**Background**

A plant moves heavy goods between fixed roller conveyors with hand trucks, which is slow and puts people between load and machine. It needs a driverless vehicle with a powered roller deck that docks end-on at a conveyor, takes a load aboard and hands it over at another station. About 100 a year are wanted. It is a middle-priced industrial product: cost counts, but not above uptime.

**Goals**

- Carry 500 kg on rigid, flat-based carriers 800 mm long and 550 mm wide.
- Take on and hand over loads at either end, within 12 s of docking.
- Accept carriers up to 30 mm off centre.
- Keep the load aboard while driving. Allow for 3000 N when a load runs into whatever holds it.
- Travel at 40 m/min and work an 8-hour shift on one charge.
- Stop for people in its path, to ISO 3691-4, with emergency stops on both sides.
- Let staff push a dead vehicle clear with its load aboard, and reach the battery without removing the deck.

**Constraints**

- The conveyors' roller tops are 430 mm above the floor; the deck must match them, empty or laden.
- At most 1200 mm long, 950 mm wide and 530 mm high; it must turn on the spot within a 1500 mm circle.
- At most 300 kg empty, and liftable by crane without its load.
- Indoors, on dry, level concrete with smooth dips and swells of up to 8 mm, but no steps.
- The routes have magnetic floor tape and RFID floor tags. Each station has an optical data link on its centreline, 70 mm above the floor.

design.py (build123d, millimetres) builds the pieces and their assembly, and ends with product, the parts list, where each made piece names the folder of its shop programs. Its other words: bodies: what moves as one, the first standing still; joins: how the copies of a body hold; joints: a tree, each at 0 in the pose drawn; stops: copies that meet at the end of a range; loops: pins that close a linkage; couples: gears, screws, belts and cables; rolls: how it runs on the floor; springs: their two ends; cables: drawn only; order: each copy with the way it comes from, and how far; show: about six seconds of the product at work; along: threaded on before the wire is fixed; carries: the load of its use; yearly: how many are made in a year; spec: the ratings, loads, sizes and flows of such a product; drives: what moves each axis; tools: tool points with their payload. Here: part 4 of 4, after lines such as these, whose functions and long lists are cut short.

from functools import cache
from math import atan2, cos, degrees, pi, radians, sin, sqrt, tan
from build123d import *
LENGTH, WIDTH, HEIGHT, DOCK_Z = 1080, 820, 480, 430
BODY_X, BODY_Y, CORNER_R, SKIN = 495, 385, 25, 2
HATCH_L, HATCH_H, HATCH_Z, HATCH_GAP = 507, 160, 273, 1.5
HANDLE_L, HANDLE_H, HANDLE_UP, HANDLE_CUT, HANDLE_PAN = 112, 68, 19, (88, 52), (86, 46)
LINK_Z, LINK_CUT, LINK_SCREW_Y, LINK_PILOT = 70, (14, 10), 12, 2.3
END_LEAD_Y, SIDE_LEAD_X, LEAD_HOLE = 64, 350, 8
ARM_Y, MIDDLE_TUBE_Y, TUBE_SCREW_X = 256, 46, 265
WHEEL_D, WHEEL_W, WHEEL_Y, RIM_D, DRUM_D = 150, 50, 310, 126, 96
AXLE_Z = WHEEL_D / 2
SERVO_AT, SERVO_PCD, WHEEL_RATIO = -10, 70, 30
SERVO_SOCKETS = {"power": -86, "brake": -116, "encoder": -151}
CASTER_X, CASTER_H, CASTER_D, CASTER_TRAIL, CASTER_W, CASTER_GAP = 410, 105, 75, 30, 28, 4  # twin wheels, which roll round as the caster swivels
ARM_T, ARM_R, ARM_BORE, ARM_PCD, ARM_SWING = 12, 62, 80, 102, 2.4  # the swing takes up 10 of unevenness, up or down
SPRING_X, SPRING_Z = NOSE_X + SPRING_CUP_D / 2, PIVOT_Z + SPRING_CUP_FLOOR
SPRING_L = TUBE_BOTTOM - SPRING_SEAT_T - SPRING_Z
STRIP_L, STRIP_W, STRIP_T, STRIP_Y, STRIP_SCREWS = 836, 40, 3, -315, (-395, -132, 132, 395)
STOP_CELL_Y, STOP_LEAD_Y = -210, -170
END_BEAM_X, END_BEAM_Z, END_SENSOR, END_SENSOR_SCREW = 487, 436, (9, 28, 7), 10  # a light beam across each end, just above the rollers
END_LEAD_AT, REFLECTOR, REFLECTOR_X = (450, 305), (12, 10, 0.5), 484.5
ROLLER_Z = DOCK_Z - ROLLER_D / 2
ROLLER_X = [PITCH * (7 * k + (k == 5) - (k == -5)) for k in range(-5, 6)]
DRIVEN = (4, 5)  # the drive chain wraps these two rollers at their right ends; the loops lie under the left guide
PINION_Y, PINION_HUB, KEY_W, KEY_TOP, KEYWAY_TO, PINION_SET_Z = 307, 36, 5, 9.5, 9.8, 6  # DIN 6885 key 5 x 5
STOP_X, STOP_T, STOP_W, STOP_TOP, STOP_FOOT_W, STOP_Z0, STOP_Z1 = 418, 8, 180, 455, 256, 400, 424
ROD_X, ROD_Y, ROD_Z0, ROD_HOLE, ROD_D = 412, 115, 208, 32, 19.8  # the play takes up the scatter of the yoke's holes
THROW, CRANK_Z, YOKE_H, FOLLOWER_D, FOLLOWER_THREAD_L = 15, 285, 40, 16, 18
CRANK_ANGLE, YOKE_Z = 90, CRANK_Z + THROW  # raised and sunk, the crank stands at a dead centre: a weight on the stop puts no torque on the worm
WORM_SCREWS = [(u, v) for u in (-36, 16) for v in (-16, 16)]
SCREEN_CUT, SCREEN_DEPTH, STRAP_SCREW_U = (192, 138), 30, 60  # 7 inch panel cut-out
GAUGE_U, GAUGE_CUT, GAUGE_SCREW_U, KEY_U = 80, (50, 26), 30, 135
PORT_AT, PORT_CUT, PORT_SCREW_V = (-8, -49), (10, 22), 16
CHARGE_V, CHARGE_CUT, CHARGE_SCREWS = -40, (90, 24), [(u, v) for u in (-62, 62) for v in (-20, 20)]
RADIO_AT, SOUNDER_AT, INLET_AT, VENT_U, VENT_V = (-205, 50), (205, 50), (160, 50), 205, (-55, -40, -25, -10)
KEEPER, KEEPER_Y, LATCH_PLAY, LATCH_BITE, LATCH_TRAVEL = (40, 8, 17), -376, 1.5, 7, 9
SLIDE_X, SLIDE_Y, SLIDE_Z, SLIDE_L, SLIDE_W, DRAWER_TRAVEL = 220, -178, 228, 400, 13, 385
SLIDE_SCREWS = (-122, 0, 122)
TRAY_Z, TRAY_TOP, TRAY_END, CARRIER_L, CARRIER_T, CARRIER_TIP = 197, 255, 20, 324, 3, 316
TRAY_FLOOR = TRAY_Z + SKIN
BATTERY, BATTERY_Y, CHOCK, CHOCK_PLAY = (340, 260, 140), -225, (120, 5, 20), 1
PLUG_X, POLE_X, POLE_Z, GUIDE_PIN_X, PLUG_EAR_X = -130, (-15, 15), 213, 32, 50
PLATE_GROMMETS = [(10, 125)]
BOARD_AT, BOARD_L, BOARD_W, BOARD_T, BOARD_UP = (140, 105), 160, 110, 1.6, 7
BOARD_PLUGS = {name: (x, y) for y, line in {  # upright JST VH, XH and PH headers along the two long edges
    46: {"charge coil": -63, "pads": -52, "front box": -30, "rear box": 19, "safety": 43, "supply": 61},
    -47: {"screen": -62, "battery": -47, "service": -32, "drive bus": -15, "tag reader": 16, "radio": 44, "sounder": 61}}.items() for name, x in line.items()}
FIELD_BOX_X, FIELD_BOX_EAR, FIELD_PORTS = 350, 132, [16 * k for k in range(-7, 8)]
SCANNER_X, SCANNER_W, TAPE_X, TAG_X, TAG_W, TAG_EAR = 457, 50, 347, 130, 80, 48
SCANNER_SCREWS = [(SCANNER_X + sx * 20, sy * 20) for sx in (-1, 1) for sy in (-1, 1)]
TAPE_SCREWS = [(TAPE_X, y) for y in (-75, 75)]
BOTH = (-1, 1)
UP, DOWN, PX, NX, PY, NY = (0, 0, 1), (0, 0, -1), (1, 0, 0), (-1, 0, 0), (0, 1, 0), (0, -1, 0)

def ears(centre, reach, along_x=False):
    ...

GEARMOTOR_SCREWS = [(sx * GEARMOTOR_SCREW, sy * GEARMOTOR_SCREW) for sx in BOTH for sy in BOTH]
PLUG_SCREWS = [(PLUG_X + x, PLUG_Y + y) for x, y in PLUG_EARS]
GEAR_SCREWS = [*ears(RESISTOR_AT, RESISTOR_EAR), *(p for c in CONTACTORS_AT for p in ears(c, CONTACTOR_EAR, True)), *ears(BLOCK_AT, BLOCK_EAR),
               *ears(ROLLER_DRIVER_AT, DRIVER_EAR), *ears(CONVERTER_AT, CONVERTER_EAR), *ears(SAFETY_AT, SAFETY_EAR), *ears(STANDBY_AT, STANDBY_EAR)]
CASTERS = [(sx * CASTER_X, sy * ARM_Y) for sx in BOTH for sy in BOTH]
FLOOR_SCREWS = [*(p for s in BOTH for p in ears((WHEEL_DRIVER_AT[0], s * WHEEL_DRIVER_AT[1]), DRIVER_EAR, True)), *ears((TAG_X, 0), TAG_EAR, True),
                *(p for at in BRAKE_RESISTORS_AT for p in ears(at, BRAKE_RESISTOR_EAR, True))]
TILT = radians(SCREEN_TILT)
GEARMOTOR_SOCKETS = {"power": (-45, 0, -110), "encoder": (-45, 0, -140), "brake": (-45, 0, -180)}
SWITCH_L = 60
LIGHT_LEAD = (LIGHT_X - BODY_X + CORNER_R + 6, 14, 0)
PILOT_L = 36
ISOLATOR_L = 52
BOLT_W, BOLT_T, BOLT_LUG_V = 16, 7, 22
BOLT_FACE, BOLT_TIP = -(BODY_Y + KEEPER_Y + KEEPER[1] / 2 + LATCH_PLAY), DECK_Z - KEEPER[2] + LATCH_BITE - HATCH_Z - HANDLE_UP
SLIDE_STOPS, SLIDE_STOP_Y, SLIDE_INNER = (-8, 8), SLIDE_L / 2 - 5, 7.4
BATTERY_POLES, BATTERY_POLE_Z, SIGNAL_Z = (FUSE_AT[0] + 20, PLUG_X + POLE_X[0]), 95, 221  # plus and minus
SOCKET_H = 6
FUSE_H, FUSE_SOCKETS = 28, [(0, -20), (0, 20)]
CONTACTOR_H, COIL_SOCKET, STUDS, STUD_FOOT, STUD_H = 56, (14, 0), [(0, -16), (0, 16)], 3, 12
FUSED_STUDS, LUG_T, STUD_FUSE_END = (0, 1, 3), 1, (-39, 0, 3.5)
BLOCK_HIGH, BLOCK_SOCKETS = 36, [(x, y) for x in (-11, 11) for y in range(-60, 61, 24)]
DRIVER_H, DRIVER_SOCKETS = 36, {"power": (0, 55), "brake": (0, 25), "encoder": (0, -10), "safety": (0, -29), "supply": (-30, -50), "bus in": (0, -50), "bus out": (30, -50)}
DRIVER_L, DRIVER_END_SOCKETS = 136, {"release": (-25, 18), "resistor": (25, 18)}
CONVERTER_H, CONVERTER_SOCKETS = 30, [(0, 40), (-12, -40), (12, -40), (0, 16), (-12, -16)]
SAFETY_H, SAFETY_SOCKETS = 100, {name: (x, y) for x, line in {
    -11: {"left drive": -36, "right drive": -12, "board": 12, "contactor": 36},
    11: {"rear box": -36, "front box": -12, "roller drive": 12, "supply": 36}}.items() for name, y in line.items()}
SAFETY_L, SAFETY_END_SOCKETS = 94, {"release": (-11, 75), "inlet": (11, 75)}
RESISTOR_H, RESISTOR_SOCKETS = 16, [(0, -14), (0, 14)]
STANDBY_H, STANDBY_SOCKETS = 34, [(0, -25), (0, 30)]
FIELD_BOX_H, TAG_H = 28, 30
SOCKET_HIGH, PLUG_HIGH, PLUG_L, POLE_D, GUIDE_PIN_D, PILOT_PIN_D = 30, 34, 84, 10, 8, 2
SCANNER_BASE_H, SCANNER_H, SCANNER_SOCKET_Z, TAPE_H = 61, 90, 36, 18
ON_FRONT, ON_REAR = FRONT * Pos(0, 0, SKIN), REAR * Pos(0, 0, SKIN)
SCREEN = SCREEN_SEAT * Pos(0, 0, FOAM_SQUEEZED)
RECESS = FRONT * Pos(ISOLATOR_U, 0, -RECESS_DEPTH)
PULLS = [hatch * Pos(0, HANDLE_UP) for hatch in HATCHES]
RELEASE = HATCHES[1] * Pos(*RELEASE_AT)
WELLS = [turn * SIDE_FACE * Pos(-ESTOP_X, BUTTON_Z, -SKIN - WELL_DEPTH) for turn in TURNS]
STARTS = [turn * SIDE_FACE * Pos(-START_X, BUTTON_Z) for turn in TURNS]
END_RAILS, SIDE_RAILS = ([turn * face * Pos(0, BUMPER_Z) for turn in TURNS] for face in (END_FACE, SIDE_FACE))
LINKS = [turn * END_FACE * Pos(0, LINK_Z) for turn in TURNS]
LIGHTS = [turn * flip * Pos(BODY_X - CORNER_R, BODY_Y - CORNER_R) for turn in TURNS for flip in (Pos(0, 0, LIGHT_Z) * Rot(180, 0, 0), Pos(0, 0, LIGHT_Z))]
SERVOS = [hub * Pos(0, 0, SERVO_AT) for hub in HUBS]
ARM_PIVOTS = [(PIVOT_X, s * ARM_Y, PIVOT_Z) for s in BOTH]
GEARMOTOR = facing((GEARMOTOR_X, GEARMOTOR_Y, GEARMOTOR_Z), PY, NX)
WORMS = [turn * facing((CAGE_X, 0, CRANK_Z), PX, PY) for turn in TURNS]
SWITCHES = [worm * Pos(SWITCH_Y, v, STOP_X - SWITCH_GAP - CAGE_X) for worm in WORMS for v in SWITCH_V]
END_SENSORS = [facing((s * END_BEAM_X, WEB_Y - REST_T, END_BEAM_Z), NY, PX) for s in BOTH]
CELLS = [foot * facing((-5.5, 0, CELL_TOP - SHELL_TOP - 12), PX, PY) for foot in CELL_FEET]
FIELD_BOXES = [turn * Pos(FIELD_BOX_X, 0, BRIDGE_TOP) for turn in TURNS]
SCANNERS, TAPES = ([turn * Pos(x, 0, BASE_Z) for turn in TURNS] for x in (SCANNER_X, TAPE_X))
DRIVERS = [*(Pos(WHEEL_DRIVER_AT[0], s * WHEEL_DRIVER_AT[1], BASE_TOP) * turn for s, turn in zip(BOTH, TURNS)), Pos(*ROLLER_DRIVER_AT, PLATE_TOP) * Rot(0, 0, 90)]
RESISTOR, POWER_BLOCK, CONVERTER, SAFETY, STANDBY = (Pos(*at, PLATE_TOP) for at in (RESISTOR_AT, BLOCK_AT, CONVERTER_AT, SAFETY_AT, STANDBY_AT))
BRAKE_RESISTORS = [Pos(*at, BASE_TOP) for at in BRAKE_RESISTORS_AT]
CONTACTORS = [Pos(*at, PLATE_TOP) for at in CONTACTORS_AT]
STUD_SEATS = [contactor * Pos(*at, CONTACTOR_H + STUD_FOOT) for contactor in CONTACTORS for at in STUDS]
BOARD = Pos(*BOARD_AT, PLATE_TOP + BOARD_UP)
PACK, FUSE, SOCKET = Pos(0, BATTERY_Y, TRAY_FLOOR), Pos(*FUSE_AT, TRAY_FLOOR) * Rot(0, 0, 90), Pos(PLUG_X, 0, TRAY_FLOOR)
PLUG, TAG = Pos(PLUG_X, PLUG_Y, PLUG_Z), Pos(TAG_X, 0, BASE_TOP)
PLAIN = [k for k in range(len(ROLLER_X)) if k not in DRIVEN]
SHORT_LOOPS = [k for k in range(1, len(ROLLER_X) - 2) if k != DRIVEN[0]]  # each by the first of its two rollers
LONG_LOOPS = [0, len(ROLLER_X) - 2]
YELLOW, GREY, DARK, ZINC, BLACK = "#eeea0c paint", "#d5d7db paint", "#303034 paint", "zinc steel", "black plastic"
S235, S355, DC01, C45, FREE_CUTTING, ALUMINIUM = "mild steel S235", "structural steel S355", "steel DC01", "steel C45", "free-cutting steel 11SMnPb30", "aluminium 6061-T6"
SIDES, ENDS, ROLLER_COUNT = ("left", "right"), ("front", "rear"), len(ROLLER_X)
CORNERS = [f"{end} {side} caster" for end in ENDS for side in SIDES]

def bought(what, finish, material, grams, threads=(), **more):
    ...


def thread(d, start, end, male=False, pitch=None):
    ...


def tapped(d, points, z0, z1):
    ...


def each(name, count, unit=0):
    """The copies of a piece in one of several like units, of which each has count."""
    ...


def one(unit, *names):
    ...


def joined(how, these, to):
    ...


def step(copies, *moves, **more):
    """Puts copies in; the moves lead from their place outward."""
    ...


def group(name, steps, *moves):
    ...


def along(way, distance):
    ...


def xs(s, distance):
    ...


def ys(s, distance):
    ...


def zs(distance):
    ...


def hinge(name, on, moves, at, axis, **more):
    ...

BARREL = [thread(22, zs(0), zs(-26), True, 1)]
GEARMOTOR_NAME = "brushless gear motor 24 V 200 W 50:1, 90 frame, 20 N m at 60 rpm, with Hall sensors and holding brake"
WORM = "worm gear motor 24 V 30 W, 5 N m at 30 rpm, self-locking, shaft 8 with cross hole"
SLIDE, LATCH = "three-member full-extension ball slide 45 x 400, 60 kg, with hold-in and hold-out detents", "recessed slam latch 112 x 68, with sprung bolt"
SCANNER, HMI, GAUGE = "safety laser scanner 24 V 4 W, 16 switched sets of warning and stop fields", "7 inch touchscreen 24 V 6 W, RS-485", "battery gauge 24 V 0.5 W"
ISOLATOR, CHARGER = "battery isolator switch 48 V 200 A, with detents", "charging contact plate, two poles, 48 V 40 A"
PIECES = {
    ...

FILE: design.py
    "Roller gearmotor": bought(GEARMOTOR_NAME, DARK, "aluminium", 4300, tapped(8, GEARMOTOR_SCREWS, 0, -16)), "Gearmotor shaft": bought(GEARMOTOR_NAME, "steel", "steel", 200),
    "Stop gearmotor": bought(WORM, ZINC, "zinc", 620, tapped(4, WORM_SCREWS, 0, -9)), "Stop motor shaft": bought(WORM, "steel", "steel", 40),
    "Cam follower": bought("cam follower KR16, M6 stud, hexagon socket", "steel", "bearing steel 100Cr6", 19, [thread(6, zs(-8), zs(-16), True)]),
    "Crank bush": bought("wrapped bronze bush 45 x 50 x 25, ISO 3547, with solid lubricant", "bronze", "phosphor bronze", 80),
    "Double sprocket": bought("weld-on conveyor roller head for tube 50 and bearing 6202, two hardened sprockets 08B, 14 teeth", ZINC, C45, 470),
    "Single sprocket": bought("weld-on conveyor roller head for tube 50 and bearing 6202, one hardened sprocket 08B, 14 teeth", ZINC, C45, 520),
    "Drive sprocket": bought("hardened sprocket 08B, 14 teeth, bore 15 with keyway 5", ZINC, C45, 205, [thread(5, (PINION_HUB / 2, 0, PINION_SET_Z), (KEYWAY_TO, 0, PINION_SET_Z))]),
    "Chain loop": bought("roller chain 08B-1, 28 links", "steel", "steel", 245), "End chain loop": bought("roller chain 08B-1, 30 links", "steel", "steel", 263),
    "Drive chain": bought("roller chain 08B-1, 42 links", "steel", "steel", 368),
    "Limit switch": bought("inductive proximity switch M12, 24 V 0.2 W, 4 mm", "nickel", "brass", 30, [thread(12, zs(0), zs(-52), True, 1)]),
    "Photocell": bought("diffuse photoelectric sensor 24 V 0.5 W", BLACK, "PBT-GF30", 20),
    "End sensor": bought("flat retro-reflective photoelectric sensor 24 V 0.5 W, 1 m", BLACK, "PBT-GF30", 6),
    "Reflector": bought("self-adhesive reflective foil 12 x 10", "#d5d7db plastic", "acrylic", 0.1),
    "Scanner base": bought(SCANNER, "#19a9b5 paint", "aluminium", 170, tapped(3, [(x - SCANNER_X, y) for x, y in SCANNER_SCREWS], 0, 8)), "Scanner hood": bought(SCANNER, BLACK, "PC", 40),
    "Tape sensor": bought("magnetic tape guide sensor, 16 points, 24 V 1 W", "aluminium", "aluminium", 180, tapped(4, [(0, y) for _, y in TAPE_SCREWS], 0, 8)),
    "Tag reader": bought("RFID floor tag reader 24 V 2 W", "#2450a8 plastic", "PBT-GF30", 280),
    "Optical link": bought("optical docking link 24 V 0.5 W", "#23406e plastic", "PC", 12),
    "Servo driver": bought("servo driver 24 V, 25 A, 75 A peak, CAN, with safe stop 1, two-channel safe torque off, safe brake output, brake release input and braking chopper", DARK, "aluminium", 620),
    "Braking resistor": bought("aluminium-clad resistor 4.7 ohm 50 W", "aluminium", "aluminium", 60),
    "Standby supply": bought("DC UPS 24 V 2 A, fused, with its own 0.8 Ah store", "#5a5d63 plastic", "PC V0", 240),
    "Brake release switch": bought("rotary switch 22 mm, two NO contacts and one NC, 24 V 3 A", BLACK, "PA6", 45, BARREL),
    "Field box": bought("CAN field box 24 V 2 W, 15 ports; each safety port has its own cores in the safety trunk", "#5a5d63 plastic", "PA6-GF30", 340),
    "Light strip": bought("LED light guide strip 24 V 1 W", "#2a2ad0 plastic", "PC", 14),
    "Emergency stop": bought("emergency stop button 22 mm, two NC contacts, 24 V 3 A", "#e3141e plastic", "PA6", 55, BARREL),
    "Start button": bought("push button 22 mm, 24 V 3 A", "#12c832 plastic", "PA6", 30, BARREL),
    "Key switch": bought("key switch 22 mm, 24 V 3 A", BLACK, "PA6", 45, BARREL),
    "Sounder": bought("sounder 22 mm, 24 V 0.5 W", BLACK, "ABS", 25, BARREL), "Radio": bought("Wi-Fi puck radio 24 V 2 W, RS-485", BLACK, "ASA", 90, BARREL),
    "Charging inlet": bought("panel charging socket 22 mm with cap, two poles, 24 V 20 A, and a pilot contact that the plug opens", BLACK, "PA6 V0", 35, BARREL),
    "Side safety edge": bought("rubber safety edge 22 x 20 x 990, 24 V two-wire, with 8.2 kohm end resistor", "black rubber", "rubber EPDM", 380),
    "End safety edge": bought("rubber safety edge 22 x 40 x 820, 24 V two-wire, with 8.2 kohm end resistor", "black rubber", "rubber EPDM", 560),
    "Battery": bought("lithium iron phosphate battery 24 V 80 Ah, 160 A peak, with protection board, thermistor and CAN", "#24408c paint", "steel", 21000),
    "Battery socket": bought("touch-proof drawer socket, two poles 160 A and four signal contacts, with guide funnels", "#b5261e plastic", "PBT-GF30 V0", 170),
    "Battery plug": bought("floating drawer plug, two poles 160 A and four signal contacts, with guide pins", "#b5261e plastic", "PBT-GF30 V0", 240),
    "Main fuse": bought("fuse 150 A 58 V in a covered holder", BLACK, "PBT-GF30 V0", 110),
    "Contactor": bought("DC contactor 150 A with mirror contact, coil 24 V 3 W", "#c9c9c4 plastic", "PBT-GF30 V0", 380,
                        [thread(8, (*at, CONTACTOR_H + STUD_FOOT), (*at, CONTACTOR_H + STUD_H), True) for at in STUDS]),
    "Stud fuse": bought("ceramic fuse 1 A, 5 x 20, in a holder with an M8 ring lug", BLACK, "PA6 V0", 8),
    "Precharge resistor": bought("aluminium-clad resistor 100 ohm 25 W", "aluminium", "aluminium", 25),
    "Distribution block": bought("covered distribution block 160 A, three rails, with branch fuses", "#8e9196 plastic", "PA6 V0", 420),
    "Converter": bought("DC-DC converter 24 V to 24 V 240 W, fused, with remote on-off input", "aluminium", "aluminium", 380),
    "Safety controller": bought("programmable safety controller 24 V 5 W, PL e, with delayed outputs, speed monitoring, and inputs for contacts, scanners, 8.2 kohm edges and encoders", "#e8c50c plastic", "PA6 V0", 330),
    "Slide outer": bought(SLIDE, ZINC, "steel", 330, [thread(4, (SLIDE_W, y, 0), (SLIDE_INNER + 0.1, y, 0)) for y in SLIDE_SCREWS]),
    "Slide inner": bought(SLIDE, ZINC, "steel", 220, [thread(4, (0, y, 0), (SLIDE_INNER, y, 0)) for y in SLIDE_SCREWS]),
    "Handle": bought("recessed pull handle 112 x 68", "#b4b4bc steel", "stainless steel 304", 150),
    "Touchscreen": bought(HMI, "#606066 plastic", "PC-ABS", 480, tapped(4, ears((0, 0), STRAP_SCREW_U, True), -SCREEN_DEPTH, 9 - SCREEN_DEPTH)), "Display": bought(HMI, "#00a2ff plastic", "glass", 80),
    "Battery gauge": bought(GAUGE, "#44464a plastic", "ABS", 40, tapped(3, ears((0, 0), GAUGE_SCREW_U, True), 0, 5)), "Gauge window": bought(GAUGE, "#8fc83c plastic", "PC", 1),
    "Service port": bought("panel USB socket 5 V", BLACK, "PVC", 12, tapped(3, ears((0, 0), PORT_SCREW_V), 0, 5)),
    "Isolator": bought(ISOLATOR, BLACK, "PA6-GF30 V0", 210), "Isolator handle": bought(ISOLATOR, "#d0101a plastic", "PA6-GF30", 25),
    "Charging block": bought(CHARGER, BLACK, "PA6-GF30 V0", 110, tapped(4, CHARGE_SCREWS, 0, 9)), "Charging pad": bought(CHARGER, "copper", "copper", 95),
}

BODIES, JOINTS, JOINS, STOPS, COUPLES, LOOPS, DRIVES = {"frame": ["Base plate-1"]}, [], [], [], [], [], []
CHASSIS_STEPS, DECK_STEPS, ORDER = [step("Base plate-1")], [step("Deck plate-1")], []

# The chassis is MIG welded, and its forks are reamed in line before the shell goes on. The shell's seams are TIG welded and ground flush.
CHASSIS_STEPS += [step(each("Box bridge", 2), zs(100)), step(each("Post", 4), zs(350)), step(each("Cross tube", 2), zs(250))]
for e, s in enumerate(BOTH):
    bridge, cross, tube, carrier, bearer, shell, well, floor = one(e, "Box bridge", "Cross tube", "Long tube", "Slide carrier", "Deck bearer", "Half shell", "Button well", "Well floor")
    slot, posts, hangers = one(e, "Slot floor", "Slot hood"), each("Post", 2, e), one(e, "Arm fork", "Spring seat")
    JOINS += [[*slot, "weld"]] + joined("weld", ["Base plate-1", *slot], bridge) + [line for to in ("Base plate-1", cross, bearer) for line in joined("weld", posts, to)]
    JOINS += joined("weld", [*each("Long tube", 3), carrier], cross) + joined("weld", hangers, tube) + joined("weld", each("Caster arm", 2, e), cross)
    JOINS += joined("weld", each("Lifting boss", 2, e), bearer) + [line for to in slot for line in joined("weld", each("Caster cover", 2, e), to)]
    JOINS += joined("weld", ["Base plate-1", *each("Slot floor", 2), *each("Slot hood", 2), *each("End bearer", 2), well, *each("Jamb", 2, e)], shell) + [[floor, well, "weld"]]
    CHASSIS_STEPS += [*(step(copy, xs(s, 100)) for copy in slot), step(each("Caster cover", 2, e), zs(100)), step(tube, zs(250)), step(hangers, zs(-150))]
for n in range(len(CASTERS)):
    seat, leg, arm = one(n, "Caster seat", "Caster leg", "Caster arm")
    JOINS += joined("weld", [seat, arm], leg)
    CHASSIS_STEPS += group(f"{CORNERS[n]} mount", [step(seat), step(leg, zs(50)), step(arm, zs(50))], zs(250))
CHASSIS_STEPS += [step("Long tube-3", zs(250)), step(each("Slide carrier", 2), zs(200)), step(each("Deck bearer", 2), zs(50)), step(each("Lifting boss", 4), zs(50))]
JOINS.append(["Half shell-1", "Half shell-2", "weld"])
for e, s in enumerate(BOTH):
    front_nuts, rear_nuts = each("End rail nut", 2, 1 - e) + each("Control panel nut", 4, 1 - e), each("End rail nut", 2, 2 + e) + each("Rear panel nut", 4, e)
    JOINS += joined("press", each("Side rail nut", 4, e) + front_nuts + rear_nuts, f"Half shell-{e + 1}")
    CHASSIS_STEPS += group(f"{SIDES[e]} shell", [
        step(f"Half shell-{e + 1}"), step(each("Side rail nut", 4, e), ys(-s, 450)), step(front_nuts, xs(1, 30), ys(-s, 450)), step(rear_nuts, xs(-1, 30), ys(-s, 450)),
        step(each("Jamb", 2, e), ys(-s, 450)), step(f"Button well-{e + 1}", ys(-s, 450)), step(f"Well floor-{e + 1}", ys(-s, 450))], ys(s, 420))
CHASSIS_STEPS.append(step(each("End bearer", 2), zs(50)))
ORDER += group("chassis", CHASSIS_STEPS)
for e, s in enumerate(BOTH):
    JOINS += joined("snap", each("Leg grommet", 2, e) + each("Bridge grommet", 2, e), f"Box bridge-{e + 1}")
    ORDER += [step(each("Leg grommet", 2, e), xs(-s, 60), zs(-100)), step(each("Bridge grommet", 2, e), zs(300))]
ORDER += [step("Tag reader-1", zs(20), ys(-1, 40), zs(340)), step("Servo driver-1", zs(340)), step("Servo driver-2", zs(20), (130, 36, 0), zs(340)),
          step(each("Braking resistor", 2), zs(340)), step(each("Floor screw", len(FLOOR_SCREWS)), zs(340)),
          step(each("Ballast bar", 2), zs(340)), step(each("Ballast screw", 4), zs(-60))]

# Casters
for n, (caster, (u, v)) in enumerate(zip(CORNERS, CASTERS)):
    fork, wheels = f"Caster fork-{n + 1}", each("Caster wheel", 2, n)
    BODIES |= {f"{caster} fork": [fork], **{f"{caster} wheel {m + 1}": [copy] for m, copy in enumerate(wheels)}}
    JOINTS += [hinge(f"{caster} swivel", "frame", f"{caster} fork", (u, v, CASTER_H), UP),
               *(hinge(f"{caster} wheel {m + 1}", f"{caster} fork", f"{caster} wheel {m + 1}", (u + CASTER_TRAIL, v + t * (CASTER_W + CASTER_GAP) / 2, CASTER_D / 2), PY) for m, t in enumerate(BOTH))]
    ORDER += [step([f"Caster plate-{n + 1}", fork, *wheels], zs(-120)), step(each("Caster screw", 4, n), zs(-120))]

# Running gear: each side is built on the bench and raised into its fork on a jack, which also presses the spring until the droop screw is in
WHEEL_SPRINGS = []
for k, (side, s) in enumerate(zip(SIDES, BOTH)):
    arm, wheel, rotor, y = f"{side} arm", f"{side} wheel", f"{side} rotor", s * ARM_Y
    (plate, boss, cup, spring), bushes = one(k, "Swing arm", "Pivot boss", "Spring cup", "Wheel spring"), each("Pivot bush", 2, k)
    BODIES[arm] = [plate, boss, cup, *bushes, *one(k, "Reducer carrier", "Servo stator", "Servo brake", "Servo encoder"), *each("Reducer screw", 8, k), *each("Servo screw", 4, k)]
    BODIES |= {wheel: one(k, "Reducer drum", "Adapter ring", "Tyre band", "Tyre") + each("Wheel screw", 8, k), rotor: one(k, "Servo rotor", "Reducer sun")}
    JOINTS += [hinge(f"{side} suspension", "frame", arm, ARM_PIVOTS[k], PY, range=[-ARM_SWING, ARM_SWING]),  # only an uneven floor moves it
               hinge(wheel, arm, wheel, (0, s * WHEEL_Y, AXLE_Z), PY), hinge(rotor, arm, rotor, (0, y, AXLE_Z), PY)]
    WHEEL_SPRINGS.append({"copy": spring, "from": ["frame", [SPRING_X, y, SPRING_Z + SPRING_L]], "to": [arm, [SPRING_X, y, SPRING_Z]]})
    STOPS += [{"joint": f"{side} suspension", "at": t * ARM_SWING, "between": one(k, *pair)} for t, pair in zip(BOTH, (("Swing arm", "Buffer"), ("Spring cup", "Droop washer")))]
    COUPLES.append({"follows": rotor, "drive": wheel, "ratio": -WHEEL_RATIO, "between": one(k, "Reducer sun", "Reducer drum"), "unit": True})
    DRIVES.append({"joint": wheel, "by": one(k, "Servo stator", "Servo rotor"), "rated": 34, "peak": 100, "speed": 600, "brake": True})
    JOINS += [[*one(k, "Tyre band", "Adapter ring"), "press"], [*one(k, "Buffer nut", "Long tube"), "crimp"], *joined("weld", [boss, cup], plate), *joined("press", bushes, boss)]
    ORDER += [step(f"Buffer nut-{k + 1}", zs(-170)), step(f"Buffer-{k + 1}", zs(-170))]
    ORDER += group(f"{side} running gear", [
        step(plate), step(boss, ys(-s, 80)), step(cup, xs(1, 50)), step(bushes[0], ys(-s, 40)), step(bushes[1], ys(s, 40)),
        step(one(k, "Reducer carrier", "Reducer drum", "Reducer sun"), ys(s, 100)), step(each("Reducer screw", 8, k), ys(-s, 100)),
        step(one(k, "Servo stator", "Servo rotor", "Servo brake", "Servo encoder"), ys(-s, 100)), step(each("Servo screw", 4, k), ys(-s, 200)),
        *group(f"{side} tyre", [step(f"Adapter ring-{k + 1}"), step(one(k, "Tyre band", "Tyre"), ys(s, 70))], ys(s, 80)), step(each("Wheel screw", 8, k), ys(s, 80)),
        step(spring, zs(100))], zs(-170))
    ORDER += [*(step(copy, ys(-s, 115), zs(40), xs(1, 80), zs(300)) for copy in one(k, "Pivot sleeve", "Pivot screw")), step(f"Pivot nut-{k + 1}", ys(s, 22), zs(-100)),
              step(f"Droop washer-{k + 1}", zs(-50)), step(f"Droop screw-{k + 1}", zs(-150))]

# Sensors, buttons, lights and bumpers
ORDER += [step(each("Field box", 2), zs(280)), step(each("Field box screw", 4), zs(280))]
for e, s in enumerate(BOTH):
    ORDER += group(f"{ENDS[e]} sensors", [step(f"Sensor plate-{e + 1}"), step(one(e, "Scanner base", "Scanner hood"), zs(50)), step(f"Tape sensor-{e + 1}", zs(100)),
                                          step(each("Scanner screw", 4, e) + each("Tape sensor screw", 2, e), zs(-30))], zs(-110))
    ORDER += [step(each("Sensor plate screw", 4, e), zs(-40)), step(f"Optical link-{e + 1}", xs(s, 40)), step(each("Link screw", 2, e), xs(s, 40))]
    for copy, t in zip(each("Light strip", 2, e), (-s, s)):
        JOINS.append([copy, f"Half shell-{1 + (t > 0)}", "glue"])
        ORDER.append(step(copy, (-s * 62, -t * 62, 0), zs(220)))
    ORDER += [step(one(e, "Emergency stop", "Start button"), ys(s, 90)), step([f"Button nut-{e + 1}", f"Button nut-{e + 3}"], ys(-s, 50), zs(100))]
for n, (rail, outward) in enumerate((("Side", ys), ("End", xs))):
    for e, s in enumerate(BOTH):
        grommet, out = f"Lead grommet-{2 * n + e + 1}", outward(s, 60)
        JOINS += [[grommet, f"Half shell-{e + 1}", "snap"], [*one(e, f"{rail} safety edge", f"{rail} rail"), "snap"]]
        ORDER += [step(f"{rail} rail-{e + 1}", out), step(each(f"{rail} rail screw", 4, e), out), step(grommet, out), step(f"{rail} safety edge-{e + 1}", out)]

# Electrical plate
JOINS += joined("crimp", each("Rivet nut", 2), "Long tube-3") + joined("crimp", each("Rivet nut", 2, 1), "Long tube-2")
ORDER.append(step(each("Rivet nut", 4), zs(200)))

JOINS += joined("press", each("Standoff", 6) + each("Switchgear nut", len(GEAR_SCREWS + PLUG_SCREWS)), "Electrical plate-1") + joined("snap", each("Plate grommet", len(PLATE_GROMMETS)), "Electrical plate-1")
JOINS += joined("snap", each("Float mount", 4), "Battery plug-1")
ORDER += group("electrics", [
    step("Electrical plate-1"), step(each("Standoff", 6) + each("Switchgear nut", len(GEAR_SCREWS + PLUG_SCREWS)), zs(-30)), step(each("Plate grommet", len(PLATE_GROMMETS)), zs(30)), step("Main board-1", zs(30)), step(each("Board screw", 6), zs(30)),
    step(["Precharge resistor-1", *each("Contactor", 2), "Distribution block-1", "Servo driver-3", "Converter-1", "Safety controller-1", "Standby supply-1"], zs(120)),
    *group("battery plug", [step("Battery plug-1"), step(each("Float mount", 4), zs(-30))], zs(120)), step(each("Plug screw", 4), zs(120)),
    step(each("Switchgear screw", len(GEAR_SCREWS)), zs(120)), step(each("Stud fuse", len(FUSED_STUDS)), zs(60)), step(each("Stud nut", len(STUD_SEATS)), zs(60))], zs(200))
ORDER.append(step(each("Plate screw", 4), zs(200)))

# Battery drawer and service hatch
BODIES["drawer"] = [*each("Slide inner", 2), "Battery tray-1", "Battery hatch-1", "Latch-1", "Battery-1", "Battery socket-1", "Main fuse-1", *each("Tray screw", 6), *each("Handle nut", 4), *each("Handle screw", 4),
                    *each("Battery chock", 2), *each("Battery strap", 2), *each("Strap pad", 4), *each("Strap nut", 4), *each("Strap screw", 4), *each("Socket nut", 4), *each("Socket screw", 4)]
BODIES["bolt"] = ["Latch bolt-1"]
JOINTS += [{"name": "drawer", "type": "slide", "on": "frame", "moves": "drawer", "at": [0, -BODY_Y, SLIDE_Z], "axis": list(NY), "range": [0, DRAWER_TRAVEL],
            "after": {"latch": LATCH_TRAVEL}, "holds_by": ["Slide outer-1", "Slide inner-1"]},
           {"name": "latch", "type": "slide", "on": "drawer", "moves": "bolt", "at": list((PULLS[0] * Pos(0, BOLT_LUG_V, BOLT_FACE - BOLT_T / 2)).position), "axis": list(DOWN),
            "range": [0, LATCH_TRAVEL], "holds_by": ["Latch-1", "Latch bolt-1"]}]  # held by the unit's own spring
STOPS += [{"joint": "latch", "at": at, "between": ["Latch bolt-1", "Latch-1"]} for at in (0, LATCH_TRAVEL)]
STOPS += [{"joint": "drawer", "at": 0, "between": ["Battery hatch-1", "Jamb-1"]}, {"joint": "drawer", "at": DRAWER_TRAVEL, "between": ["Slide inner-1", "Slide outer-1"]}]
JOINS += [*joined("weld", ["Battery hatch-1", *each("Battery chock", 2)], "Battery tray-1"), *joined("press", each("Strap nut", 4) + each("Socket nut", 4), "Battery tray-1"),
          *joined("press", each("Handle nut", 4), "Battery hatch-1"), *joined("press", each("Handle nut", 4, 1), "Service hatch-1")]
for k, s in enumerate(BOTH):
    ORDER += [step(one(k, "Slide outer", "Slide inner"), zs(200)), step(each("Slide screw", 3, k), xs(s, 20), zs(200))]
ORDER += group("drawer", [
    step("Battery tray-1"), step(each("Battery chock", 2), zs(80)), step("Battery hatch-1", ys(-1, 30)), step(each("Strap nut", 4) + each("Socket nut", 4), zs(-30)), step(each("Handle nut", 4), ys(1, 450)),
    step(["Latch-1", "Latch bolt-1"], ys(-1, 40), turn={"at": [0, -BODY_Y, HATCH_Z + HANDLE_UP + HANDLE_H / 2], "axis": list(NX), "angle": 90}),
    step(each("Handle screw", 4), ys(-1, 30)), step(["Battery socket-1", "Main fuse-1"], zs(180)), step(each("Socket screw", 4), zs(180))], ys(-1, 480))
ORDER += [*(step(each("Tray screw", 3, k), xs(-s, 30), zs(200)) for k, s in enumerate(BOTH)),
          step("Battery-1", zs(200))]
for k, strap in enumerate(each("Battery strap", 2)):
    JOINS += joined("glue", each("Strap pad", 2, k), strap)
    ORDER += [*group(strap.lower(), [step(strap), step(each("Strap pad", 2, k), zs(-160))], zs(200)), step(each("Strap screw", 2, k), zs(200))]

# Deck
JOINS += [*joined("weld", ["Motor hanger-1", "Latch keeper-1", "Drive guard-1", "Chain guard-1"], "Deck plate-1"), ["Drive guard-1", "Axle rest-2", "weld"]]
DECK_STEPS += [step(["Motor hanger-1", "Latch keeper-1"], zs(-50)), step(["Drive guard-1", "Chain guard-1"], zs(50))]
for k, s in enumerate(BOTH):
    web, rest, foot, cap = one(k, "Beam web", "Axle rest", "Beam foot", "Beam cap")
    cage, beam, guard, rib = one(k, "Stop cage", "Stop beam", "Stop guard", "Stop rib")
    JOINS += joined("weld", [rest, foot, cap, "Deck plate-1"], web) + joined("weld", each("Beam post", 4, k), foot) + joined("weld", each("Beam post", 4, k), cap)
    JOINS += joined("weld", [cage, beam, guard, rib], "Deck plate-1") + joined("weld", [cage], beam) + joined("weld", [guard], rib)
    # The bosses are MIG welded to the cage on the bench, with a 4 mm fillet round the two thirds that face away from its web.
    # Each rod's two are reamed in line through the deck's hole, once the whole deck is welded
    JOINS += joined("weld", each("Rod boss", 4, k), cage)
    DECK_STEPS += group(f"{SIDES[k]} beam", [step(web), step(rest, ys(-s, 30)), step(foot, ys(s, 60)), step(each("Beam post", 4, k), ys(s, 60)), step(cap, zs(30))], zs(130))
    DECK_STEPS += [step(beam, zs(-180)),
                   *group(f"{ENDS[k]} cage", [step(cage), step(each("Rod boss", 2, 2 * k), zs(-30)), step(each("Rod boss", 2, 2 * k + 1), zs(-30), xs(s, 120))], zs(-180)),
                   step(guard, zs(130)), step(rib, zs(130))]
JOINS += joined("snap", each("Sensor grommet", 4), "Deck plate-1")
DECK_STEPS += [step(["Wear strip-1", *each("Sensor grommet", 4)], zs(130)), step(each("Strip screw", len(STRIP_SCREWS)), zs(130))]
BODIES["drive sprocket"] = ["Gearmotor shaft-1", "Drive sprocket-1", "Sprocket set screw-1"]
JOINTS.append(hinge("conveyor", "frame", "drive sprocket", GEARMOTOR.position, PY))
DRIVES.append({"joint": "conveyor", "by": ["Roller gearmotor-1", "Gearmotor shaft-1"], "rated": 20, "peak": 30, "speed": 360, "brake": True})
DECK_STEPS += [step(["Roller gearmotor-1", "Gearmotor shaft-1"], ys(-1, 100), zs(-130)), step(each("Gearmotor washer", 4), ys(1, 120)), step(each("Gearmotor screw", 4), ys(1, 130)),
               step("Drive sprocket-1", ys(1, 120)), step("Sprocket set screw-1", xs(-1, 500))]

for e, (end, s) in enumerate(zip(ENDS, BOTH)):
    crank, stop = f"{end} crank", f"{end} stop"
    rod_screws, stop_screws = each("Rod screw", 2, e), each("Stop screw", 2, e)
    BODIES |= {crank: one(e, "Stop motor shaft", "Drive pin", "Stop crank", "Cam follower"), stop: one(e, "Stop yoke", "Stop plate") + each("Stop rod", 2, e) + rod_screws + stop_screws}
    JOINTS += [hinge(crank, "frame", crank, WORMS[e].position, xs(s, 1)),
               {"name": stop, "type": "slide", "on": "frame", "moves": stop, "at": [s * ROD_X, 0, YOKE_Z], "axis": list(UP), "range": [-2 * THROW, 0]}]
    LOOPS.append({"type": "slot", "between": [stop, crank], "at": [s * (STOP_X + STOP_T / 2), s * THROW * cos(radians(CRANK_ANGLE)), YOKE_Z], "axis": list(PX), "along": list(PY)})
    DRIVES.append({"joint": crank, "by": one(e, "Stop gearmotor", "Stop motor shaft"), "rated": 5, "peak": 7, "speed": 180, "brake": True})
    JOINS += [[*pair, "press"] for pair in zip(each("Rod bush", 4, e), each("Rod boss", 4, e))] + [[f"Deck grommet-{e + 1}", "Deck plate-1", "snap"]]
    JOINS += [[*one(e, "Drive pin", "Stop motor shaft"), "press"], [*one(e, "Crank bush", "Crank housing"), "press"]]
    DECK_STEPS += [step(each("Rod bush", 2, 2 * e), zs(30), xs(s, 120)), step(each("Rod bush", 2, 2 * e + 1), zs(130)),
                   step(one(e, "Stop gearmotor", "Stop motor shaft"), xs(-s, 60), zs(-130)), step(each("Stop motor screw", 4, e), xs(s, 130)),
                   step(f"Drive pin-{e + 1}", zs(-25), xs(s, 130)), step(f"Stop crank-{e + 1}", xs(s, 130)),
                   *group(f"{crank} housing", [step(f"Crank housing-{e + 1}"), step(f"Crank bush-{e + 1}", xs(s, 40))], xs(s, 130)),
                   step(each("Housing screw", 4, e), xs(s, 130)), step(f"Cam follower-{e + 1}", xs(s, 130)),
                   step(each("Limit switch", 2, e), xs(-s, 90), zs(-130)), step(each("Switch nut", 2, e), xs(-s, 40), ys(s, 60), zs(-130)), step(each("Switch lock nut", 2, e), xs(s, 130)),
                   step(each("Stop rod", 2, e), zs(300)), step(f"Stop yoke-{e + 1}", xs(s, 100)), step(rod_screws, xs(s, 100)),
                   step(f"Stop plate-{e + 1}", xs(s, 100)), step(stop_screws, xs(s, 110)), step(f"Deck grommet-{e + 1}", zs(130))]
    for n in (e, e + 2):
        DECK_STEPS += [step(f"Photocell bracket-{n + 1}", zs(130)), step(each("Bracket screw", 2, n), zs(130)), step(f"Photocell-{n + 1}", zs(130)), step(each("Photocell screw", 2, n), xs(s, 220))]
    DECK_STEPS += [step(f"End sensor-{e + 1}", ys(-1, 30), zs(60)), step(each("End sensor screw", 2, e), ys(-1, 30), zs(60))]

# Rollers and chains
SINGLES = each("Single sprocket", 4)
LEFT_HEADS = [SINGLES[0], *each("Double sprocket", ROLLER_COUNT - 2), SINGLES[1]]
RIGHT_HEADS = dict(zip([*PLAIN, *DRIVEN], each("Bearing cup", len(PLAIN)) + SINGLES[2:]))
TUBES = dict(zip([*PLAIN, *DRIVEN], each("Roller tube", len(PLAIN)) + each("Driven tube", 2)))
for k, x in enumerate(ROLLER_X):
    roller, tube, heads, axle = f"roller {k + 1}", TUBES[k], [LEFT_HEADS[k], RIGHT_HEADS[k]], f"Roller axle-{k + 1}"
    inner, outer, clips = (each(name, 2, k) for name in ("Bearing inner ring", "Bearing outer ring", "Circlip"))
    BODIES[roller] = [tube, *heads, *outer]
    JOINTS.append(hinge(roller, "frame", roller, (x, 0, ROLLER_Z), PY))
    JOINS += joined("press", heads, tube) + [[*pair, "press"] for pair in zip(outer, heads)] + joined("snap", clips, axle)
    # A sprocket head overhangs its tube, and a grip alone would work loose. It comes unplated, hard at its teeth only, and is preheated and
    # TIG welded all round, flush. The roller is plated after that, and before its cup and bearings go in
    JOINS += joined("weld", heads if k in DRIVEN else heads[:1], tube)
    DECK_STEPS += group(roller, [step(tube), step(heads[0], ys(-1, 40)), step(heads[1], ys(1, 40)), step(axle, ys(1, 700)),
                                 *(line for n, s in enumerate(BOTH) for line in (step([inner[n], outer[n]], ys(s, 40)), step(clips[n], ys(s, 30))))], zs(130))
    DECK_STEPS += [step(each("Axle shim", 2, k), zs(130)), *(step(screw, ys(s, 80)) for screw, s in zip(each("Axle screw", 2, k), BOTH))]
CHAINS = dict(zip(SHORT_LOOPS + LONG_LOOPS, each("Chain loop", len(SHORT_LOOPS)) + each("End chain loop", 2)))
COUPLES += [{"follows": f"roller {k + 1}", "drive": "conveyor", "between": [RIGHT_HEADS[k], "Drive sprocket-1"], "belt": "Drive chain-1"} for k in DRIVEN]
for k in sorted(CHAINS, key=lambda k: abs(k - DRIVEN[0])):
    follower, leader = (k, k + 1) if k < DRIVEN[0] else (k + 1, k)
    COUPLES.append({"follows": f"roller {follower + 1}", "drive": f"roller {leader + 1}", "between": [LEFT_HEADS[follower], LEFT_HEADS[leader]], "belt": CHAINS[k]})
DECK_STEPS += [step(copy, in_place="wound") for copy in (*CHAINS.values(), "Drive chain-1")]  # laid on open and closed with a joining link
ORDER += [*group("deck", DECK_STEPS, zs(220)), step(each("Deck screw", 8) + each("Deck end screw", 2), zs(130))]
for k, sheets in enumerate((["Guide skirt-1", "Chain skirt-1"], ["Guide skirt-2", "Guard lip-1"])):
    JOINS += joined("weld", sheets, f"Guide top-{k + 1}")
    ORDER += [*group(f"{SIDES[k]} guide", [step(f"Guide top-{k + 1}"), *(step(sheet, zs(-120)) for sheet in sheets)], zs(130)), step(each("Guide screw", 7, k), zs(30))]
JOINS += joined("glue", each("Reflector", 2), "Chain skirt-1")
ORDER.append(step(each("Reflector", 2), ys(1, 40), zs(60)))
ORDER += group("service hatch", [step("Service hatch-1"), step(each("Handle nut", 4, 1), ys(-1, 30)), step("Handle-1", ys(1, 30)), step(each("Handle screw", 4, 1), ys(1, 30)),
                                 step("Brake release switch-1", ys(1, 60)), step("Ring nut-5", ys(-1, 60))], ys(1, 80))
ORDER.append(step(each("Hatch screw", 4), ys(1, 50)))

# Control panel and rear panel. They go on last, as the deck's leads are plugged into the field boxes through their openings
BODIES["isolator handle"] = ["Isolator handle-1"]
JOINTS.append(hinge("isolator", "frame", "isolator handle", RECESS.position, PX, range=[0, 90], holds_by=["Isolator-1", "Isolator handle-1"]))
JOINS += [*joined("weld", ["Screen pocket-1", "Isolator pocket-1", *each("Screen cheek", 2), *each("Isolator cheek", 2)], "Control panel-1"),
          *joined("weld", each("Screen cheek", 2), "Screen pocket-1"), *joined("weld", each("Isolator cheek", 2), "Isolator pocket-1"),
          ["Display-1", "Touchscreen-1", "glue"],
          ["Screen gasket-1", "Screen pocket-1", "glue"], *joined("press", each("Isolator nut", 4), "Isolator pocket-1")]
SCREEN_OUT = (-cos(TILT), 0, sin(TILT))
ORDER += group("control panel", [
    step("Control panel-1"), step(["Screen pocket-1", "Isolator pocket-1"], xs(1, 50)), step(each("Screen cheek", 2) + each("Isolator cheek", 2), xs(1, 50)),
    step(each("Isolator nut", 4), xs(1, 30)), step("Screen gasket-1", along(SCREEN_OUT, 10), xs(-1, 80)),
    step(["Touchscreen-1", "Display-1"], along(SCREEN_OUT, 34), xs(-1, 80)), step("Screen clamp-1", along(SCREEN_OUT, -60)), step(each("Screen screw", 2), along(SCREEN_OUT, -40)),
    step(["Battery gauge-1", "Gauge window-1"], xs(-1, 60)), step(["Service port-1", "Key switch-1"], xs(-1, 60)), step([*each("Instrument screw", 4), "Ring nut-1"], xs(1, 90)),
    step(["Isolator-1", "Isolator handle-1"], xs(-1, 100)), step(each("Isolator screw", 4), xs(-1, 60))], xs(-1, 140))
ORDER.append(step(each("Control panel screw", 8), xs(-1, 70)))
ORDER += group("rear panel", [
    step("Rear panel-1"), step(["Radio-1", "Sounder-1", "Charging inlet-1"], xs(1, 60)), step(["Charging block-1", *each("Charging pad", 2)], xs(1, 60)),
    step(["Ring nut-2", "Ring nut-3", "Ring nut-4", *each("Charging screw", 4)], xs(-1, 60))], xs(1, 100))
ORDER.append(step(each("Rear panel screw", 8), xs(1, 70)))


# ---------------------------------------------------------------- cables

BEND = 3.6  # radius of a cable's bends, in diameters
SHEATH, PLUS_LEAD, MOTOR_SHEATH, BUS_SHEATH, SAFETY_SHEATH = "black rubber", "#c0281e plastic", "#e8720c plastic", "#6a3a9a plastic", "#e8c50c plastic"


def port(place, at=(0, 0, 0), out=UP, body="frame"):
    """Where a cable leaves a unit, and which way."""
    point = (place * Pos(*at)).position
    return body, point, (place * Pos(*at) * Pos(*out)).position - point


def strung(d, finish, stations):
    return {"d": d, "finish": finish, "through": [[body, [round(v, 2) for v in at], [round(v, 4) for v in way.normalized()]] for body, at, way in stations]}


def cable(d, start, moves, end, finish=SHEATH):
    """A cable in straight runs and round bends. A move names an axis and where it goes to; a bare axis goes to the end's place, and L straight out of the start."""
    (body, first, out), (_, last, into) = start, end
    corners = [first]
    for move in moves.split():
        axes, goal = move.rstrip("-.0123456789"), move.lstrip("XYZL")
        corners.append(first + out * float(goal) if axes == "L" else
                       Vector(*[(float(goal) if goal else b) if axis in axes else a for axis, a, b in zip("XYZ", corners[-1], last)]))
    stations = [(body, first, out)]
    for before, corner, after in zip(corners, corners[1:], corners[2:]):
        a, b = (corner - before).normalized(), (after - corner).normalized()
        half = radians(a.get_angle(b)) / 2
        reach, inset = BEND * d * tan(half), BEND * d * (1 / cos(half) - 1)
        stations += [(body, corner - a * reach, a), (body, corner + (b - a).normalized() * inset, a + b), (body, corner + b * reach, b)]
    return strung(d, finish, [*stations, (body, last, -into)])


def wheel_lead(k, socket, d, finish=SHEATH):
    """A free arch from the motor on a swing arm to its driver."""
    arm, start, _ = port(SERVOS[k], (0, 40, SERVO_SOCKETS[socket]), body=f"{SIDES[k]} arm")
    _, end, _ = driver(k, socket)
    level = Vector(end.X - start.X, end.Y - start.Y)
    return strung(d, finish, [(arm, start, Vector(UP)), (arm, start + level * 0.4 + Vector(0, 0, 52), level), ("frame", end, Vector(DOWN))])


def at_both_ends(*cables):
    """The cables of the rear field box, and the same turned round for the front one."""
    turn = lambda v: [-v[0], -v[1], v[2]]
    return [*cables, *({**c, "through": [[body, turn(at), turn(way)] for body, at, way in c["through"]]} for c in cables)]


def on_top(place, at, height):
    return port(place, (*at, height + SOCKET_H))


def block(k):
    return on_top(POWER_BLOCK, BLOCK_SOCKETS[k], BLOCK_HIGH)


def contactor(k, terminal):
    return port(CONTACTORS[k], (*STUDS[terminal], CONTACTOR_H + STUD_H))


def coil(k):
    return on_top(CONTACTORS[k], COIL_SOCKET, CONTACTOR_H)


def driver(k, socket):
    return on_top(DRIVERS[k], DRIVER_SOCKETS[socket], DRIVER_H)


def converter(k):
    return on_top(CONVERTER, CONVERTER_SOCKETS[k], CONVERTER_H)


def safety(socket):
    return on_top(SAFETY, SAFETY_SOCKETS[socket], SAFETY_H)


def driver_end(k, socket):
    x, z = DRIVER_END_SOCKETS[socket]
    return port(DRIVERS[k], (x, -DRIVER_L / 2 - SOCKET_H, z), NY)


def safety_end(socket):
    x, z = SAFETY_END_SOCKETS[socket]
    return port(SAFETY, (x, SAFETY_L / 2 + SOCKET_H, z), PY)


def standby(k):
    return on_top(STANDBY, STANDBY_SOCKETS[k], STANDBY_H)


def stud_fuse(k):
    return port(STUD_SEATS[FUSED_STUDS[k]], STUD_FUSE_END, NX)


def photocell(k):
    return port(CELLS[k], (22, 5, 5.5), PX)


def end_sensor(e):
    return port(END_SENSORS[e], (0, -END_SENSOR[1] / 2, END_SENSOR[2] / 2), NY)


def fuse(k):
    return port(FUSE, (*FUSE_SOCKETS[k], FUSE_H + SOCKET_H), body="drawer")


def pack(x, z=BATTERY_POLE_Z):
    return port(PACK, (x, BATTERY[1] / 2 + 6, z), PY, "drawer")


def socket(k):
    return port(SOCKET, (POLE_X[k], 0, SOCKET_HIGH + SOCKET_H), body="drawer")


def header(name):
    return port(BOARD, (*BOARD_PLUGS[name], BOARD_T))


def field(k, e=1):
    return on_top(FIELD_BOXES[e], (0, FIELD_PORTS[k]), FIELD_BOX_H)


def trunk(e, s):
    return port(FIELD_BOXES[e], (-21, s * 20, 16), NX)


def behind(place, depth=PILOT_L, at=(0, 0)):
    return port(place, (*at, -depth), DOWN)


# Supply rails
#   battery   LiFePO4 pack, 25.6 V, 80 Ah: 150 A fuse on the drawer, touch-proof socket, plug, isolator, distribution block; 25 mm2.
#             Its peak is 2 x 60 A for the wheels and 10 A for the converter; the rollers run only while the vehicle stands
#   motor     battery rail through contactor 1, 150 A: a fused 2 x 6 mm2 branch to each servo driver, 21 A rated, 60 A peak.
#             100 ohm across the contact, behind a 1 A fuse on each stud, charge the drivers' capacitors before it closes
#   charge    charging pads, 29.2 V, 40 A, through contactor 2, which the board closes once it reads the charger on the pads; 10 mm2.
#             The lead by which it reads them begins at a 1 A fuse on the contactor's stud.
#             The inlet in the rear panel, 20 A, goes to the battery rail by a fuse alone, and so revives a flat pack
#   control   converter, 24 V, 10 A: main board, safety controller, field boxes, screen, radio, tag reader and the drivers' logic.
#             The key switch works the converter's remote input: with the key off, only the gauge draws current
#   safe      control rail through a contact of the safety controller and a 4 A fuse: the two stop motors, one at a time
#   standby   a store of its own, 24 V, 0.8 Ah, which the control rail keeps charged: it holds the two wheel brakes, 0.6 A, open for an hour
#   logic     on the main board, 5 V 0.5 A and 3.3 V
# Drivers and inputs
#   wheel servos     drivers 1 and 2: motor 4 x 2.5 mm2, brake 2 x 0.5 on the driver's safe brake output, encoder 4 pairs.
#                    A resistor on each one's chopper takes the 120 J of a stop if the pack is full
#   brake release    the switch in the service hatch puts the standby rail on the release inputs of drivers 1 and 2, so the vehicle can be pushed,
#                    laden too, with a dead pack or a fault. Its NC contact makes the safety controller hold torque off meanwhile
#   roller motor     driver 3: motor 4 x 1.5 mm2, brake 2 x 0.5, Hall sensors 5 x 0.25
#   stop motors      two H-bridges on the board, limited to 3.2 A, through the trunk cable (24 V, CAN, motor pair) and the field box, 2 x 0.75.
#                    The rollers draw the load off a stop before it is lowered
#   limit switches, end sensors, tape sensors, optical links, lights: ports of that end's field box, read and set over CAN.
#   battery          its protection board reports charge, current and temperature over CAN; the plug's pilot contact opens first and stops the drives
#   sounder, service port, contactor 2, pad voltage: their own headers on the board; screen, tag reader and radio: RS-485
# Safety controller. Each device has its own cores in the field box's safety trunk, and its own input
#   stop buttons (two NC contacts), safety edges (8.2 kohm, watched for a short and a break): both torque-off channels of all three drivers,
#                    which also drop the brakes, and contactor 1 and the safe rail open. A start button resets them, if the contactor's
#                    mirror contact, in the coil's cable, has closed. Only these stops wear the brakes: they are counted, and at each
#                    switch-on every brake must hold against its motor
#   scanners (two outputs each): safe stop 1, for the wheels only, so rollers and stops stay live. The motors brake at 0.9 m/s2, within the
#                    tyres' grip, while the encoders are watched; torque off and brakes follow at standstill, at once if the ramp fails,
#                    and after 1 s at the latest. The vehicle goes on by itself 2 s after the field is clear. The warning field slows it, by WARN to the board
#   field sets       chosen by speed and direction, from the encoder signals that the wheel drivers repeat in their safety cables, and held
#                    through a stop. At 40 m/min the stop field reaches 0.45 m beyond the bumper, for a stop of 0.32 m,
#                    or further, as the longest laden stop measured in a dip asks. The board's
#                    DOCK asks for the docking field, which leaves the station out and is granted only under 0.1 m/s
#   turning cap      the difference of the two wheels' encoders gives the turning speed. It is held under a cap, low enough for a flank
#                    to stop within its safety edge's give; above the cap, torque goes off
#   charging inlet   a plug in it opens the pilot contact, and holds the wheels in torque off, whether current flows or not
# The drivers pass their heat to the plates that they are screwed to, and the rear panel's vents let it out; there is no fan.
CABLES = [
    cable(10, pack(BATTERY_POLES[0]), "Y Z", fuse(0), PLUS_LEAD),
    cable(10, fuse(1), "Z275 XY Z", socket(1), PLUS_LEAD),
    cable(10, pack(BATTERY_POLES[1]), "Y Z", socket(0)),
    cable(5, pack(PLUG_X, SIGNAL_Z - TRAY_FLOOR), "Y", port(SOCKET, (0, -TRAY_END, SIGNAL_Z - TRAY_FLOOR), NY), BUS_SHEATH),
    *(wheel_lead(k, *lead) for k in range(2) for lead in (("power", 9, MOTOR_SHEATH), ("brake", 5), ("encoder", 6))),
    *at_both_ends(
        cable(5, port(SCANNERS[1], (0, -SCANNER_W / 2 - SOCKET_H, SCANNER_SOCKET_Z), NY), "Y X395 Z165 X Z", field(3)),
        cable(4, on_top(TAPES[1], (0, 0), TAPE_H), "Z95 X382 Y-70 Z178 XY Z", field(5)),
        cable(4, behind(END_RAILS[1], -5, (END_LEAD_Y, 0)), "X382 Z160 X Z", field(11)),
        cable(3, port(LINKS[1], (0, 0.3 - LINK_CUT[1] / 2, -6), NY), "Z50 Y55 X380 Z115 Y5 Z160 Y X Z", field(9)),
        cable(4, behind(SIDE_RAILS[1], -5, (-SIDE_LEAD_X, 0)), "Y360 Z210 Y Z", field(14)),
        cable(4, port(LIGHTS[2], LIGHT_LEAD, NY), "Y-210 X Y Z", field(0)),
        cable(4, port(LIGHTS[3], LIGHT_LEAD, NY), "Y X Z", field(13)),
        cable(5, behind(WELLS[1]), "Y145 Z190 Y X Z", field(12)),
        cable(4, behind(STARTS[0]), "Y-210 Z205 X Y Z", field(1)),
        cable(5, port(WORMS[1], (-115, 0, -18), NX), "Y-145 X400 Z215 X Y Z", field(2)),
        cable(4, behind(SWITCHES[2], SWITCH_L), "X315 Y X Z", field(8)),
        cable(4, behind(SWITCHES[3], SWITCH_L), "X315 Z259 X Y Z", field(6)),
        cable(3, photocell(3), f"Y{STOP_LEAD_Y} Z185 X375 Y X Z", field(4))),
    cable(10, on_top(PLUG, (POLE_X[0], 40), PLUG_HIGH), "Z275 XY Z", block(6)),
    cable(10, block(0), "Z300 XY Z", contactor(0, 0), PLUS_LEAD),
    cable(10, contactor(0, 1), "Z298 XY Z", block(2), PLUS_LEAD),
    cable(7, block(4), "Z290 XY Z", contactor(1, 0), PLUS_LEAD),
    cable(10, behind(RECESS, ISOLATOR_L, (0, -13)), "X-330 Z345 Y X Z", on_top(PLUG, (POLE_X[1], 40), PLUG_HIGH), PLUS_LEAD),
    cable(10, behind(RECESS, ISOLATOR_L, (0, 13)), "X-370 Y-90 X-290 Z330 Y X Z", block(1), PLUS_LEAD),
    cable(8, port(GEARMOTOR, GEARMOTOR_SOCKETS["power"], NX), "X Y Z", driver(2, "power"), MOTOR_SHEATH),
    cable(6, port(GEARMOTOR, GEARMOTOR_SOCKETS["encoder"], NX), "X55 Z225 X Z270 Y Z", driver(2, "encoder")),
    cable(5, port(GEARMOTOR, GEARMOTOR_SOCKETS["brake"], NX), "X Y Z", driver(2, "brake")),
    cable(9, block(7), "Z290 Y70 X-260 Y0 Z140 X Y Z", driver(1, "supply")),
    cable(9, block(8), "Z308 X-250 Y20 Z180 X Y Z", driver(0, "supply")),
    cable(9, block(9), "Z320 Y330 Z225 X Z310 Y Z", driver(2, "supply")),
    cable(7, behind(ON_REAR * Pos(30, CHARGE_V), 14), "X330 Y140 Z345 Y80 X Y Z", contactor(1, 1), PLUS_LEAD),
    cable(7, behind(ON_REAR * Pos(-30, CHARGE_V), 14), "X245 Z265 Y40 X-95 Y X Z", block(11)),
    cable(6, block(10), "Z280 X-95 Y215 X-140 Z235 X Z280 Y Z", converter(0)),
    cable(4, behind(ON_FRONT * Pos(GAUGE_U, 0), 33), "X-440 Y200 X-380 Y170 X-210 Y Z275 X Z", block(3)),
    cable(6, converter(1), "Z255 XY Z", header("supply")),
    cable(5, converter(2), "Z320 XY Z", safety("supply")),
    cable(7, safety("board"), "Z325 XY Z", header("safety")),
    cable(7, trunk(1, 1), "X265 Z240 Y80 X Y Z", header("rear box"), BUS_SHEATH),
    cable(7, trunk(0, -1), "X-260 Z240 Y90 X Y Z", header("front box"), BUS_SHEATH),
    cable(6, trunk(1, -1), "X Y-70 Z180 Y10 Z325 Y Z", safety("rear box")),
    cable(6, trunk(0, 1), "X250 Y-70 X330 Z330 Y X Z", safety("front box")),
    cable(5, safety("contactor"), "Z335 Y90 X Z275 Y Z", coil(0)),
    cable(4, header("charge coil"), "Z230 X-190 Y Z275 X Z", coil(1)),
    cable(5, header("drive bus"), "Z285 X220 Y X Z", driver(2, "bus in"), BUS_SHEATH),
    cable(5, driver(2, "bus out"), "Z255 X115 Y125 X20 Z145 Y X Z", driver(1, "bus out"), BUS_SHEATH),
    cable(5, driver(1, "bus in"), "Z100 XY Z", driver(0, "bus in"), BUS_SHEATH),
    cable(5, behind(SCREEN, SCREEN_DEPTH + 5, (-60, -45)), "L4 X-370 Y115 Z235 X Z275 Y Z", header("screen")),
    cable(4, behind(ON_FRONT * Pos(KEY_U, 0)), "X-440 Z215 Y160 X50 Y200 Z244 Y X Z", converter(3)),
    cable(5, on_top(PLUG, (0, 15), PLUG_HIGH), "Z265 X-80 Z225 Y100 X Y Z", header("battery"), BUS_SHEATH),
    cable(3, stud_fuse(2), "X-295 Z205 Y Z235 X Z", header("pads")),
    cable(3, stud_fuse(0), "X-295 Y X Z", on_top(RESISTOR, RESISTOR_SOCKETS[1], RESISTOR_H), PLUS_LEAD),
    cable(3, stud_fuse(1), "X-305 Z230 Y X Z", on_top(RESISTOR, RESISTOR_SOCKETS[0], RESISTOR_H), PLUS_LEAD),
    cable(7, behind(ON_REAR * Pos(*INLET_AT)), "X280 Y90 Z345 X Y Z", block(5)),
    cable(6, safety("left drive"), "Z325 Y50 Z255 Y-10 Z175 Y X Z", driver(0, "safety"), SAFETY_SHEATH),
    cable(6, safety("right drive"), "Z325 X180 Y180 Z205 X10 Y130 Z160 Y X Z", driver(1, "safety"), SAFETY_SHEATH),
    cable(6, safety("roller drive"), "Z335 XY Z", driver(2, "safety"), SAFETY_SHEATH),
    cable(4, behind(ON_FRONT * Pos(*PORT_AT), 22), "X-240 Z225 Y110 X Y Z", header("service")),
    cable(5, on_top(TAG, (0, 0), TAG_H), "Z180 X240 Z235 Y Z275 X Z", header("tag reader")),
    cable(5, behind(ON_REAR * Pos(*RADIO_AT)), "X440 Z215 Y30 X Y100 Z255 Y Z", header("radio")),
    cable(4, behind(ON_REAR * Pos(*SOUNDER_AT)), "X280 Z225 Y X Z", header("sounder")),
    cable(3, photocell(0), "Y145 Z374 X-262 Y250 Z340 X-315 Z200 Y X Z", field(7, 0)),
    cable(3, photocell(1), "Y215 Z374 X262 Y250 Z340 X315 Z200 Y X Z", field(7)),
    *(cable(3, end_sensor(e), f"Z378 X{s * END_LEAD_AT[0]} Y{END_LEAD_AT[1]} Z180 Y X Z", field(10, e)) for e, s in enumerate(BOTH)),
    cable(3, behind(ON_REAR * Pos(*INLET_AT), at=(0, -6)), "X445 Z240 Y235 X Z Y", safety_end("inlet"), SAFETY_SHEATH),
    cable(4, driver_end(0, "resistor"), "Y-25 Z85 XY Z", on_top(BRAKE_RESISTORS[0], (0, 0), RESISTOR_H)),
    cable(4, driver_end(1, "resistor"), "Y Z85 X Z", on_top(BRAKE_RESISTORS[1], (0, 0), RESISTOR_H)),
    cable(4, converter(4), "Z250 X183 Y200 Z205 X-80 Z250 X Y Z", standby(0)),
    cable(4, standby(1), "Z Y", behind(RELEASE, at=(0, -5.5))),
    cable(4, behind(RELEASE, at=(5.5, 0)), "Y145 Z260 X-275 Y-10 Z110 X Z Y", driver_end(0, "release")),

    cable(4, behind(RELEASE, at=(-5.5, 0)), "Y130 Z260 X-270 Y12 Z90 X Z Y", driver_end(1, "release")),
    cable(4, behind(RELEASE, at=(0, 5.5)), "Y310 Z352 Y205 X Z Y", safety_end("release"), SAFETY_SHEATH),
]

product = {
    "name": "Two-way roller-deck docking AGV, 500 kg",
    "yearly": 100,
    "pieces": PIECES,
    "bodies": BODIES,
    "joins": JOINS,
    "joints": JOINTS,
    "stops": STOPS,
    "loops": LOOPS,
    "couples": COUPLES,
    "springs": WHEEL_SPRINGS,
    "drives": DRIVES,
    "rolls": {"along": list(PX), "wheels": [[f"{side} wheel", f"Tyre-{k + 1}"] for k, side in enumerate(SIDES)] + [[f"{CORNERS[k // 2]} wheel {k % 2 + 1}", f"Caster wheel-{k + 1}"] for k in range(8)]},
    "tools": [{"on": "Roller axle-6", "at": [0, 0, DOCK_Z], "payload_kg": 500}],  # the load lies on several rollers and bears on all their axles
    "carries": [{"on": [TUBES[k] for k in range(1, ROLLER_COUNT - 1)], "newtons": 4905}],
    "cables": CABLES,
    "order": ORDER,
    "show": [
        {"move": {"roll": -500}, "seconds": 1.5},
        {"move": {"front crank": -180}, "seconds": 1},
        {"move": {"conveyor": 720}, "seconds": 2, "steady": True},
        {"move": {"front crank": 0}, "seconds": 1},
        {"move": {"roll": 0}, "seconds": 1.5},
        {"move": {"conveyor": 695}, "seconds": 0.3},  # the rollers always draw the load 10 off a stop before it is lowered
        {"move": {"rear crank": -180}, "seconds": 1},
        {"move": {"conveyor": 1440}, "seconds": 2, "steady": True},
        {"move": {"rear crank": 0}, "seconds": 1},
    ],
    "spec": {"size": [LENGTH, WIDTH, HEIGHT], "volts": 24, "run_hours": 8,
             "loads": [{"on": "Stop plate-1", "newtons": 3000, "way": list(NX)}],  # 500 kg running into the stop at the rollers' full 9.4 m/min
             "grams": 272000},
}
